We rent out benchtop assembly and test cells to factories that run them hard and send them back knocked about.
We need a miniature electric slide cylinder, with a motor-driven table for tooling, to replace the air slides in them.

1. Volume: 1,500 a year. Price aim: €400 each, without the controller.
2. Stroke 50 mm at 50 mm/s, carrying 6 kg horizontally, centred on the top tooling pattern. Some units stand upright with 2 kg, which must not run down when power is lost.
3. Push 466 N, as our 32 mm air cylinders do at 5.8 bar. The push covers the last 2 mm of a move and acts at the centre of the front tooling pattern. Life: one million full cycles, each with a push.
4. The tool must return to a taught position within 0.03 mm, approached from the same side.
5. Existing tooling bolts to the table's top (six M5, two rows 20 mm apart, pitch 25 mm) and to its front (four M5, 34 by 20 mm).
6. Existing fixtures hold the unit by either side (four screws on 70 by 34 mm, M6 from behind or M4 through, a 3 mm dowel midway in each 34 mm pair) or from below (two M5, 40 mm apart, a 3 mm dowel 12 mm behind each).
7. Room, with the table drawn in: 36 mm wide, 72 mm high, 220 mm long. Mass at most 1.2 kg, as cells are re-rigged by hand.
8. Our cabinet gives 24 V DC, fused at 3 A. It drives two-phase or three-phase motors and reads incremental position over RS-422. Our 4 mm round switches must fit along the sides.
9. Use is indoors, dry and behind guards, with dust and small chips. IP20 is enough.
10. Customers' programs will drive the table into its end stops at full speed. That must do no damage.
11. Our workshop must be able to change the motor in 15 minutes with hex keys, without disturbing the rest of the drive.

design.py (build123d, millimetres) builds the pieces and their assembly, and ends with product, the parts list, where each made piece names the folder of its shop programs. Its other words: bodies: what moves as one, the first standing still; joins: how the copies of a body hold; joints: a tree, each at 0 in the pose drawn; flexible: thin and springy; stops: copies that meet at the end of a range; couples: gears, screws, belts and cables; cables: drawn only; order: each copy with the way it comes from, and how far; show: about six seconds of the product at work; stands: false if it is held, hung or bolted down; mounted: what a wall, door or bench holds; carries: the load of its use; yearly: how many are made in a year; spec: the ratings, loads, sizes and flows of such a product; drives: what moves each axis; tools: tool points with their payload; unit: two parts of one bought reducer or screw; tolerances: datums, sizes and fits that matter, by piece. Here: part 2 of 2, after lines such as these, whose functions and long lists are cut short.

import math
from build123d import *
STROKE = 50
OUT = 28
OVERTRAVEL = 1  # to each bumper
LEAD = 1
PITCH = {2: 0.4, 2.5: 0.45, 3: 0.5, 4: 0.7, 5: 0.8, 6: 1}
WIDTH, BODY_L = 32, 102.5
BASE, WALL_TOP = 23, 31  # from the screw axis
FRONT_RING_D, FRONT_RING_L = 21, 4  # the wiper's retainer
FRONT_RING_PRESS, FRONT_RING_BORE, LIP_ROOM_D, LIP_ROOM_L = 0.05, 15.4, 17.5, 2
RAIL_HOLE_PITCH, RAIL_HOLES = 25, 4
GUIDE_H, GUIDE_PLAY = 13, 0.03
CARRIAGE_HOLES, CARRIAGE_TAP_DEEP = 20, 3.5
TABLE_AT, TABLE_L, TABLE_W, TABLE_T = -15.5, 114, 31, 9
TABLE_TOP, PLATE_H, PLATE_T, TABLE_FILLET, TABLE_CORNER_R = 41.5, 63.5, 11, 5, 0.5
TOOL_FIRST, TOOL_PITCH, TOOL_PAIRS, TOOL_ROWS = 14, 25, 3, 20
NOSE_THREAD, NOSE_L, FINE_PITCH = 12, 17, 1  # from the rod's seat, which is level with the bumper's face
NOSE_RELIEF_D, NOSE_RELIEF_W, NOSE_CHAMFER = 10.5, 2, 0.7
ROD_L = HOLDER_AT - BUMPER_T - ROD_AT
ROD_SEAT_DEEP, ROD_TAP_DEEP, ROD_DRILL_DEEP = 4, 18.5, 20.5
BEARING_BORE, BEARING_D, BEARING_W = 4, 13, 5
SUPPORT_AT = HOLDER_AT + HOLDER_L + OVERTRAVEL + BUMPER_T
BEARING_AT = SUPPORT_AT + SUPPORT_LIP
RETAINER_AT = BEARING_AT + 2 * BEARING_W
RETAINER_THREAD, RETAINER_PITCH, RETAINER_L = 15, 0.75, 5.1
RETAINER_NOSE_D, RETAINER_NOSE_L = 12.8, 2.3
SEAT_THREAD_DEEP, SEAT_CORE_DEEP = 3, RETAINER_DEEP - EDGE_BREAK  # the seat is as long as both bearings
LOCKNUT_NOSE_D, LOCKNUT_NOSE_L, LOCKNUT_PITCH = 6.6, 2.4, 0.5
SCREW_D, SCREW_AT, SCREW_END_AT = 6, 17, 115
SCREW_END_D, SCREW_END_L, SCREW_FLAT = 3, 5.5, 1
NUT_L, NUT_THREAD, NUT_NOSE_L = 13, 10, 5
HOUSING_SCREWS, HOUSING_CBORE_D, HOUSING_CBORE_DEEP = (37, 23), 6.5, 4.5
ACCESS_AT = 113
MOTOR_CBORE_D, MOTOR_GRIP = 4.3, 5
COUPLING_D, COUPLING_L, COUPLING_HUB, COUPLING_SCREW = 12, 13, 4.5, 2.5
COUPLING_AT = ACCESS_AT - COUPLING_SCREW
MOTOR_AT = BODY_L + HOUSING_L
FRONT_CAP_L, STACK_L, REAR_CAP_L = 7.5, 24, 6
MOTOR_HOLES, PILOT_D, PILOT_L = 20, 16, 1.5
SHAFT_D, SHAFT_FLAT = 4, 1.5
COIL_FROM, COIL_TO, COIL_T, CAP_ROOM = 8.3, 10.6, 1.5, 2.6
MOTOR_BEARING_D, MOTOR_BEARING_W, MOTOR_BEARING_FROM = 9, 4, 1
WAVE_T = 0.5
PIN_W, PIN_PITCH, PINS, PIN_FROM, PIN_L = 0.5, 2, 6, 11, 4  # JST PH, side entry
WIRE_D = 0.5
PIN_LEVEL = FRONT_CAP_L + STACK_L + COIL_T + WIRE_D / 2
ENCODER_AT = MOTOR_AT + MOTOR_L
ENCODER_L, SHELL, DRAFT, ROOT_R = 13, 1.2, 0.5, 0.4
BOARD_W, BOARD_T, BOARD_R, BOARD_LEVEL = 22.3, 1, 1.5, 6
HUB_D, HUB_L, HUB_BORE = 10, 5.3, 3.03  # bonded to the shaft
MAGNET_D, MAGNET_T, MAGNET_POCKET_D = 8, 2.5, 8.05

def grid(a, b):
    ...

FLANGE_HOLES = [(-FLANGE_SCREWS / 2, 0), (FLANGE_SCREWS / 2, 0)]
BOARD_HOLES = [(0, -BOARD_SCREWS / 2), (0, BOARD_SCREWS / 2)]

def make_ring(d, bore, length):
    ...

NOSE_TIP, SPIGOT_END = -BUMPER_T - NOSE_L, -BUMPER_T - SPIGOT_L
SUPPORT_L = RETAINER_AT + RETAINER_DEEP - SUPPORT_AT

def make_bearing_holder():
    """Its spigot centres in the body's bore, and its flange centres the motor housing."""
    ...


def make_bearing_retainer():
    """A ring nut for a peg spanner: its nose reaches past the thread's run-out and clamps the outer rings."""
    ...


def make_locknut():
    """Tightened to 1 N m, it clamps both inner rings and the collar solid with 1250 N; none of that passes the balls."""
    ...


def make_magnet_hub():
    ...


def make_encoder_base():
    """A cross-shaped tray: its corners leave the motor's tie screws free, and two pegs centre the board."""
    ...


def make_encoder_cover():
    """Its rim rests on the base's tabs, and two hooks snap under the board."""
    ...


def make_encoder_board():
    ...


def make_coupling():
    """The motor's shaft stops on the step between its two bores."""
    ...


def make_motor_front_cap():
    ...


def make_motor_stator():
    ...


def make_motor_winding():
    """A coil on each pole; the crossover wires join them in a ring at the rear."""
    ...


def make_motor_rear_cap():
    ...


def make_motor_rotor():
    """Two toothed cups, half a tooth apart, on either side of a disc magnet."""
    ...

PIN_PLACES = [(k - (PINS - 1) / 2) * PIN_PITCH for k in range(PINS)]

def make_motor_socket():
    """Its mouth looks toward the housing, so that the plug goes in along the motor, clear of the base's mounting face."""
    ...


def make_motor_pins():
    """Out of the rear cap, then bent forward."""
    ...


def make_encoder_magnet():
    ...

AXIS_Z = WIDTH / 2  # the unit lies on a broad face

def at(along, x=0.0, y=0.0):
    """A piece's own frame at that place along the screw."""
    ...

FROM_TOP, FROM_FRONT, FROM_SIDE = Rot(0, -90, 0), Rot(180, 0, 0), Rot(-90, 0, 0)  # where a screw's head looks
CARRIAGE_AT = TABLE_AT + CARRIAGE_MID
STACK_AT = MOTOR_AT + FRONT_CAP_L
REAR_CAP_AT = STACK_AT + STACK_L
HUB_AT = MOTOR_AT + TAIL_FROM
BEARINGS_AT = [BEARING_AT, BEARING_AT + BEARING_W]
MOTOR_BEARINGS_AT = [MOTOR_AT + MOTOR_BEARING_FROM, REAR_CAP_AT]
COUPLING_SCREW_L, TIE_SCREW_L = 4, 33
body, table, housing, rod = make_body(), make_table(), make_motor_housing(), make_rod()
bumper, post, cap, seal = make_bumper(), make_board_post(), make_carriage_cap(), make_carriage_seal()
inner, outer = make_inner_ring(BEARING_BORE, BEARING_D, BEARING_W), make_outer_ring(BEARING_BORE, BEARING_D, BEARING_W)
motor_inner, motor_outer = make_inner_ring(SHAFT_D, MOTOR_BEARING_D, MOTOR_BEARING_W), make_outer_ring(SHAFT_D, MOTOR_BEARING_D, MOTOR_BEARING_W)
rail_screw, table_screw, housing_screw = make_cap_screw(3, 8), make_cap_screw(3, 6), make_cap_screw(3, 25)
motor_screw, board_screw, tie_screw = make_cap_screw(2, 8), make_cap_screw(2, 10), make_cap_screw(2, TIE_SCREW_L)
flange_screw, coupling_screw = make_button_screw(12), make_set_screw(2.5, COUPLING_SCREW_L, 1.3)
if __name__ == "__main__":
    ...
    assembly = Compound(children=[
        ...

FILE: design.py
        at(SUPPORT_AT) * make_bearing_holder(),  # Bearing holder-1
        *[at(z) * inner for z in BEARINGS_AT],  # Support bearing inner
        *[at(z) * outer for z in BEARINGS_AT],  # Support bearing outer
        at(RETAINER_AT) * make_bearing_retainer(),  # Bearing retainer-1
        *[at(SUPPORT_AT + SUPPORT_L, x, y) * flange_screw for x, y in FLANGE_HOLES],  # Flange screw
        at(RETAINER_AT) * make_locknut(),  # Locknut-1
        at(COUPLING_AT) * make_coupling(),  # Coupling-1
        at(ACCESS_AT, 0, SCREW_FLAT + COUPLING_SCREW_L) * FROM_SIDE * coupling_screw,  # Coupling screw-1
        at(COUPLING_AT + COUPLING_L - COUPLING_SCREW, 0, SHAFT_FLAT + COUPLING_SCREW_L) * FROM_SIDE * coupling_screw,  # Coupling screw-2
        at(BODY_L) * housing,  # Motor housing-1
        *[at(MOTOR_AT - HOUSING_CBORE_DEEP, x, y) * housing_screw for x, y in grid(*HOUSING_SCREWS)],  # Housing screw
        *[at(MOTOR_AT - MOTOR_GRIP, x, y) * FROM_FRONT * motor_screw for x, y in grid(MOTOR_HOLES, MOTOR_HOLES)],  # Motor screw
        at(MOTOR_AT) * make_motor_front_cap(),  # Motor front cap-1
        at(STACK_AT) * make_motor_stator(),  # Motor stator-1
        at(STACK_AT) * make_motor_winding(),  # Motor winding-1
        at(REAR_CAP_AT) * make_motor_rear_cap(),  # Motor rear cap-1
        at(MOTOR_AT) * make_motor_rotor(),  # Motor rotor-1
        *[at(z) * motor_inner for z in MOTOR_BEARINGS_AT],  # Motor bearing inner
        *[at(z) * motor_outer for z in MOTOR_BEARINGS_AT],  # Motor bearing outer
        at(REAR_CAP_AT + MOTOR_BEARING_W) * make_ring(MOTOR_BEARING_D - 0.2, 7, WAVE_T),  # Motor wave washer-1
        *[at(ENCODER_AT, x, y) * tie_screw for x, y in grid(MOTOR_HOLES, MOTOR_HOLES)],  # Motor tie screw
        at(MOTOR_AT) * make_motor_socket(),  # Motor socket-1
        at(MOTOR_AT + PIN_LEVEL) * make_motor_pins(),  # Motor pins-1
        at(HUB_AT) * make_magnet_hub(),  # Magnet hub-1
        at(HUB_AT + HUB_L - MAGNET_T) * make_encoder_magnet(),  # Encoder magnet-1
        at(ENCODER_AT) * make_encoder_base(),  # Encoder base-1
        *[at(ENCODER_AT, x, y) * post for x, y in BOARD_HOLES],  # Board post
        at(ENCODER_AT + BOARD_LEVEL) * make_encoder_board(),  # Encoder board-1
        *[at(ENCODER_AT + BOARD_LEVEL + BOARD_T, x, y) * board_screw for x, y in BOARD_HOLES],  # Board screw
        at(ENCODER_AT) * make_encoder_cover(),  # Encoder cover-1
    ])


def copies(name, count):
    return [f"{name}-{k + 1}" for k in range(count)]


def thread(d, pitch, start, end, male=False):
    return {"male": male, "d": d, "pitch": pitch, "from": list(start), "to": list(end)}


def motor_lead(pin, coil):
    """From the end of a coil to a pin of the socket."""
    return [["frame", [MOTOR_AT + PIN_LEVEL, x, AXIS_Z + y], [0, 1, 0]] for x, y in (coil, (PIN_FROM, PIN_PLACES[pin]))]


MOTOR = "high-torque hybrid stepper motor 25 mm, double shaft, 2-phase, 1.8 deg, 24 V 1.5 A, 0.13 N m"
BALL_SCREW = "ball screw 6 x 1, rolled, C10, with machined ends and round nut"
CARRIAGE = "miniature linear guide carriage MR12ML"
BEARING = "angular contact ball bearing 724A, 30 deg, 4x13x5, of a matched DB pair"  # back to back, with a light preload ground into the faces
FRONT, REAR, TOP, SIDE = [-1, 0, 0], [1, 0, 0], [0, -1, 0], [0, 0, 1]
MOTOR_FIXED = ["Motor front cap-1", "Motor stator-1", "Motor rear cap-1", "Motor wave washer-1", "Motor socket-1", "Motor winding-1", *copies("Motor bearing outer", 2), *copies("Motor tie screw", 4), "Motor pins-1"]
MOTOR_TURNING = ["Motor rotor-1", *copies("Motor bearing inner", 2)]
CARRIAGE_PARTS = ["Carriage-1", *copies("Carriage cap", 2), *copies("Carriage seal", 2)]
TOOL_POINT = [TABLE_AT - OUT + TOOL_FIRST + TOOL_PITCH, -TABLE_TOP, AXIS_Z]

product = {
    "name": "Miniature electric slide cylinder, 50 mm stroke",
    "yearly": 1500,
    "pieces": {
        "Body": {"folder": "body", "material": "aluminium 6063-T6", "finish": "anodised aluminium"},
        "Table": {"folder": "table", "material": "aluminium 6061-T6", "finish": "anodised aluminium"},
        "Motor housing": {"folder": "motor_housing", "material": "aluminium 6061-T6", "finish": "anodised aluminium"},
        "Rod": {"folder": "rod", "material": "stainless steel 303", "finish": "polished stainless steel",
                "threads": [thread(NOSE_THREAD, FINE_PITCH, (0, 0, ROD_L - ROD_SEAT_DEEP), (0, 0, ROD_L - ROD_TAP_DEEP))]},
        "Nut holder": {"folder": "nut_holder", "material": "brass C360", "finish": "brass",
                       "threads": [thread(NOSE_THREAD, FINE_PITCH, (0, 0, SPIGOT_END - NOSE_RELIEF_W), (0, 0, NOSE_TIP), male=True)]},
        "Wiper retainer": {"folder": "wiper_retainer", "material": "free-cutting steel 11SMnPb30", "finish": "blackened steel"},
        "Wear ring": {"folder": "wear_ring", "material": "acetal (POM)", "finish": "white plastic", "flexible": True},
        "Bumper": {"folder": "bumper", "material": "TPU", "finish": "#d9a520 plastic"},
        "Bearing holder": {"folder": "bearing_holder", "material": "free-cutting steel 11SMnPb30", "finish": "blackened steel",
                           "threads": [thread(RETAINER_THREAD, RETAINER_PITCH, (0, 0, SUPPORT_L), (0, 0, SUPPORT_L - SEAT_THREAD_DEEP))]},
        "Screw collar": {"folder": "screw_collar", "material": "free-cutting steel 11SMnPb30", "finish": "steel"},
        "Bearing retainer": {"folder": "bearing_retainer", "material": "free-cutting steel 11SMnPb30", "finish": "blackened steel",
                             "threads": [thread(RETAINER_THREAD, RETAINER_PITCH, (0, 0, RETAINER_L), (0, 0, RETAINER_NOSE_L), male=True)]},
        "Locknut": {"folder": "locknut", "material": "free-cutting steel 11SMnPb30", "finish": "blackened steel"},
        "Magnet hub": {"folder": "magnet_hub", "material": "brass C360", "finish": "brass"},
        "Board post": {"folder": "board_post", "material": "brass C360", "finish": "brass"},
        "Encoder base": {"folder": "encoder_base", "material": "PC-ABS", "finish": "black plastic"},
        "Encoder cover": {"folder": "encoder_cover", "material": "PC-ABS", "finish": "black plastic"},
        "Encoder board": {"folder": "encoder_board", "material": "FR4", "finish": "black"},
        "Wiper": {"bought": "rod wiper seal 15x20x3/4", "material": "rubber NBR", "finish": "black rubber", "grams": 0.5},
        "Rod bush": {"bought": "plain bearing bush ISO 3547 15x17x8, PTFE on bronze", "material": "bronze", "finish": "bronze", "grams": 3.2},
        "Switch magnet": {"bought": "split piston magnet ring 19.4x15.4x3, ferrite in rubber", "material": "rubber NBR", "finish": "dark brown rubber", "grams": 1.2},
        "Guide rail": {"bought": "miniature linear guide rail MR12M, 101 long", "material": "stainless steel", "finish": "stainless steel", "grams": 61},
        "Carriage": {"bought": CARRIAGE, "material": "stainless steel", "finish": "stainless steel", "grams": 47,
                     "threads": [thread(3, PITCH[3], (-GUIDE_H, y, z), (CARRIAGE_TAP_DEEP - GUIDE_H, y, z)) for y, z in grid(CARRIAGE_HOLES, CARRIAGE_HOLES)]},
        "Carriage cap": {"bought": CARRIAGE, "material": "acetal (POM)", "finish": "black plastic", "grams": 1.6},
        "Carriage seal": {"bought": CARRIAGE, "material": "rubber NBR", "finish": "black rubber", "grams": 0.4},
        "Ball screw": {"bought": BALL_SCREW, "material": "steel", "finish": "steel", "grams": 18,
                       "threads": [thread(BEARING_BORE, LOCKNUT_PITCH, (0, 0, RETAINER_AT - SCREW_AT - 1), (0, 0, SCREW_END_AT - SCREW_END_L - SCREW_AT), male=True)]},
        "Ball nut": {"bought": BALL_SCREW, "material": "steel", "finish": "steel", "grams": 10,
                     "threads": [thread(NUT_THREAD, FINE_PITCH, (0, 0, 0), (0, 0, -NUT_NOSE_L), male=True)]},
        "Support bearing inner": {"bought": BEARING, "material": "steel", "finish": "steel", "grams": 0.8},
        "Support bearing outer": {"bought": BEARING, "material": "steel", "finish": "steel", "grams": 2.4},
        "Coupling": {"bought": "slit flexible coupling 12 x 13, bores 3 and 4, 0.2 N m", "material": "aluminium", "finish": "aluminium", "grams": 3.3,
                     "threads": [thread(2.5, PITCH[2.5], (0, COUPLING_D / 2, z), (0, d / 2, z)) for d, z in ((SCREW_END_D, COUPLING_SCREW), (SHAFT_D, COUPLING_L - COUPLING_SCREW))]},
        "Motor front cap": {"bought": MOTOR, "material": "aluminium", "finish": "black paint", "grams": 9.5,
                            "threads": [thread(2, PITCH[2], (x, y, 0), (x, y, FRONT_CAP_L)) for x, y in grid(MOTOR_HOLES, MOTOR_HOLES)]},
        "Motor stator": {"bought": MOTOR, "material": "steel", "finish": "black paint", "grams": 58},
        "Motor winding": {"bought": MOTOR, "material": "copper", "finish": "copper", "grams": 11},
        "Motor rear cap": {"bought": MOTOR, "material": "aluminium", "finish": "black paint", "grams": 7,
                           "threads": [thread(2, PITCH[2], (x, y, REAR_CAP_L), (x, y, CAP_ROOM)) for x, y in BOARD_HOLES]},
        "Motor rotor": {"bought": MOTOR, "material": "steel", "finish": "steel", "grams": 30},
        "Motor bearing inner": {"bought": MOTOR, "material": "steel", "finish": "steel", "grams": 0.3},
        "Motor bearing outer": {"bought": MOTOR, "material": "steel", "finish": "steel", "grams": 0.7},
        "Motor wave washer": {"bought": MOTOR, "material": "steel", "finish": "blackened steel", "grams": 0.1},
        "Motor tie screw": {"bought": MOTOR, "material": "steel", "finish": "blackened steel", "grams": 0.9},
        "Motor socket": {"bought": MOTOR, "material": "PA6", "finish": "#eeeee4 plastic", "grams": 0.8},
        "Motor pins": {"bought": MOTOR, "material": "brass", "finish": "tin"},
        "Encoder magnet": {"bought": "diametrically magnetised disc magnet 8x2.5, NdFeB N35H", "material": "NdFeB", "finish": "chrome", "grams": 0.9},
        "Rail screw": {"bought": "ISO4762 M3x8", "finish": "blackened steel"},
        "Table screw": {"bought": "ISO4762 M3x6", "finish": "stainless steel"},
        "Rod screw": {"bought": "ISO4762 M5x12", "finish": "stainless steel"},
        "Rod washer": {"bought": "ISO7089 M5", "finish": "stainless steel"},
        "Flange screw": {"bought": "ISO7380 M3x12"},
        "Coupling screw": {"bought": "ISO4026 M2.5x4"},
        "Housing screw": {"bought": "ISO4762 M3x25", "finish": "stainless steel"},
        "Motor screw": {"bought": "ISO4762 M2x8"},
        "Board screw": {"bought": "ISO4762 M2x10", "finish": "stainless steel"},
    },
    # The steel ring stays tight in its H7 seat when the aluminium body is warm
    "tolerances": {"Wiper retainer": {"features": [{"at": [(FRONT_RING_D + FRONT_RING_PRESS) / 2, 0, FRONT_RING_L / 2], "size": "js7"}]}},
    "bodies": {
        "frame": ["Body-1"],
        "table": ["Table-1", *CARRIAGE_PARTS, *copies("Table screw", 4), "Rod-1", "Rod washer-1", "Rod screw-1", "Nut holder-1", "Bumper-1", "Switch magnet-1", "Wear ring-1", "Ball nut-1"],
        "screw": ["Ball screw-1", "Screw collar-1", *copies("Support bearing inner", 2), "Locknut-1", "Coupling-1", *copies("Coupling screw", 2), *MOTOR_TURNING, "Magnet hub-1", "Encoder magnet-1"],
    },
    # Glue is anaerobic locking compound. Every screw carries a dry locking patch too, which isn't listed
    "joins": [
        ["Wiper-1", "Body-1", "press"],
        ["Wiper retainer-1", "Body-1", "press"],
        ["Rod bush-1", "Body-1", "press"],
        ["Bumper-1", "Nut holder-1", "snap"],
        ["Bumper-2", "Bearing holder-1", "snap"],
        ["Ball nut-1", "Nut holder-1", "glue"],
        ["Rod-1", "Nut holder-1", "glue"],
        ["Bearing retainer-1", "Bearing holder-1", "glue"],
        ["Locknut-1", "Ball screw-1", "glue"],
        ["Magnet hub-1", "Motor rotor-1", "glue"],
        ["Encoder magnet-1", "Magnet hub-1", "glue"],
        ["Encoder cover-1", "Encoder board-1", "snap"],
    ],
    # The slide's range runs from bumper to bumper; the controller keeps to the stroke between them
    "joints": [
        {"name": "slide", "type": "slide", "on": "frame", "moves": "table", "at": [CARRIAGE_AT - OUT, 0, AXIS_Z], "axis": FRONT, "range": [-OUT - OVERTRAVEL, STROKE - OUT + OVERTRAVEL]},
        {"name": "screw", "type": "hinge", "on": "frame", "moves": "screw", "at": [BEARING_AT + BEARING_W, 0, AXIS_Z], "axis": REAR},
    ],
    "stops": [
        {"joint": "slide", "at": -OUT - OVERTRAVEL, "between": ["Nut holder-1", "Bumper-2"]},
        {"joint": "slide", "at": STROKE - OUT + OVERTRAVEL, "between": ["Bumper-1", "Body-1"]},
    ],
    "couples": [{"follows": "screw", "drive": "slide", "ratio": 360 / LEAD, "between": ["Ball screw-1", "Ball nut-1"], "unit": True}],
    # Through the 1 mm lead at 90 %, with 0.009 N m for bearings, seals and detent, 466 N takes 0.091 N m and 510 N takes 0.099;
    # turning slowly, the stepper gives 0.092 to 0.104 of its 0.13 N m holding torque.
    # That thrust is for a short push at the end of a move; at 3000 rpm motor and ball nut carry just the payload
    "drives": [{"joint": "slide", "by": ["Motor stator-1", "Motor rotor-1"], "rated": 466, "peak": 510, "speed": 50, "brake": False}],
    "tools": [{"on": "Table-1", "at": TOOL_POINT, "payload_kg": 6}],
    # The controller stands in its own cabinet on 24 V DC, fused at 3 A; its two cables end at the motor's sockets.
    # Motor rail: the controller's two H-bridges, 24 V, 1.5 A a phase at full thrust, to the six-way socket (JST PH, 2 A a pin);
    #   pins 1 and 4 feed phase A and pins 3 and 6 phase B, by the four leads below; the phases alternate from pole to pole.
    # Encoder rail: 5 V, 0.15 A from the controller, to the eight-way socket on the encoder board (PicoBlade, 1 A a pin),
    #   which returns A, B and Z as RS-422 pairs to the controller's encoder input.
    # Stop button: at the cabinet; its safety relay cuts the motor rail and leaves the encoder rail on.
    # There is no brake or fan. Optional switches in the body's grooves bring their own leads.
    "cables": [
        {"d": WIRE_D, "finish": "red plastic", "through": motor_lead(0, (3.7, -7.9))},
        {"d": WIRE_D, "finish": "green plastic", "through": motor_lead(2, (8.3, -2.3))},
        {"d": WIRE_D, "finish": "blue plastic", "through": motor_lead(3, (8.3, 2.3))},
        {"d": WIRE_D, "finish": "black plastic", "through": motor_lead(5, (3.7, 7.9))},
    ],
    "order": [
        {"put": ["Body-1"]},
        {"put": ["Rod bush-1"], "from": FRONT, "travel": 20},
        {"put": ["Wiper-1"], "from": FRONT, "travel": 10},
        {"put": ["Wiper retainer-1"], "from": FRONT, "travel": 10},
        {"group": "drive", "steps": [
            {"put": ["Nut holder-1"]},
            {"put": ["Wear ring-1"], "from": REAR, "travel": 20},
            {"put": ["Switch magnet-1"], "from": FRONT, "travel": 25},
            {"put": ["Bumper-1"], "from": FRONT, "travel": 20},
            {"put": ["Ball screw-1", "Ball nut-1"], "from": REAR, "travel": 50},
            {"put": ["Screw collar-1"], "from": REAR, "travel": 30},
            {"group": "support", "steps": [{"put": ["Bearing holder-1"]}, {"put": ["Bumper-2"], "from": FRONT, "travel": 5}]},
            {"put": ["@support"], "from": REAR, "travel": 30},
            {"put": ["Support bearing inner-1", "Support bearing outer-1"], "from": REAR, "travel": 25},
            {"put": ["Support bearing inner-2", "Support bearing outer-2"], "from": REAR, "travel": 20},
            {"put": ["Locknut-1"], "from": REAR, "travel": 15},  # a soft collet holds the screw's free end
            {"put": ["Bearing retainer-1"], "from": REAR, "travel": 15},
            {"put": ["Rod-1"], "from": FRONT, "travel": 30},
        ]},
        {"put": ["@drive"], "from": REAR, "travel": 145},  # a sleeve over the flats takes the rod through the wiper
        {"put": copies("Flange screw", 2), "from": REAR, "travel": 20},
        {"put": ["Guide rail-1"], "from": TOP, "travel": 15},
        {"put": copies("Rail screw", RAIL_HOLES), "from": TOP, "travel": 20},
        {"put": CARRIAGE_PARTS, "from": FRONT, "travel": 80},
        {"put": ["Table-1"], "from": FRONT, "travel": 115},
        {"put": copies("Table screw", 4), "from": TOP, "travel": 15},
        {"group": "rod screw", "steps": [{"put": ["Rod screw-1"]}, {"put": ["Rod washer-1"], "from": REAR, "travel": 13}]},
        {"put": ["@rod screw"], "from": FRONT, "travel": 25},
        {"group": "motor", "steps": [
            {"put": MOTOR_FIXED + MOTOR_TURNING},
            {"put": ["Magnet hub-1"], "from": REAR, "travel": 10},
            {"put": ["Encoder magnet-1"], "from": REAR, "travel": 10},
            {"put": ["Encoder base-1"], "from": REAR, "travel": 15},
            {"put": copies("Board post", 2), "from": REAR, "travel": 10},
            {"put": ["Encoder board-1"], "from": REAR, "travel": 15},
            {"put": copies("Board screw", 2), "from": REAR, "travel": 15},
            {"put": ["Coupling-1"], "from": FRONT, "travel": 10},
            {"put": ["Coupling screw-2"], "from": SIDE, "travel": 15},
            {"put": ["Coupling screw-1"], "from": SIDE, "travel": 15},  # a quarter turn short of home, it lets the ball screw in by its flat only
            {"put": ["Motor housing-1"], "from": FRONT, "travel": 20},
            {"put": copies("Motor screw", 4), "from": FRONT, "travel": 30},
        ]},
        # The flat is turned up, and the key in the access hole holds the coupling to match; it tightens once the housing is fast
        {"put": ["@motor"], "from": REAR, "travel": 20},
        {"put": copies("Housing screw", 4), "from": REAR, "travel": 85},
        {"put": ["Encoder cover-1"], "from": REAR, "travel": 10},
    ],
    "show": [
        {"move": {"slide": -OUT}, "seconds": 1},
        {"move": {"slide": STROKE - OUT}, "seconds": 1.6},
        {"move": {"slide": -OUT}, "seconds": 1.6},
        {"move": {"slide": STROKE / 4 - OUT}, "seconds": 0.8},
        {"move": {"slide": 0}, "seconds": 1},
    ],
    # It is bolted into a guarded machine: the end plate closes to 4.5 from the body under full thrust
    "stands": False,
    "mounted": ["Body-1"],
    "carries": [{"on": ["Table-1"], "newtons": 60}],
    "spec": {
        "size": [ENCODER_AT + ENCODER_L - TABLE_AT + OUT, TABLE_TOP + BASE, WIDTH],
        "grams": 1035,  # an upper figure; the pieces add up to 923
        "volts": 24,
        "ip": 20,
        "mates": [["Table-1", "M5"], ["Body-1", "M5"], ["Body-1", "M6"]],  # the body has M5 in its base and M6 in its broad faces
        "work": [{"drive": "slide", "by": "motor", "out": "slide", "travel": STROKE, "newtons": 466, "rated": 510}],
        "loads": [{"joint": "slide", "newtons": 466}],
    },
}
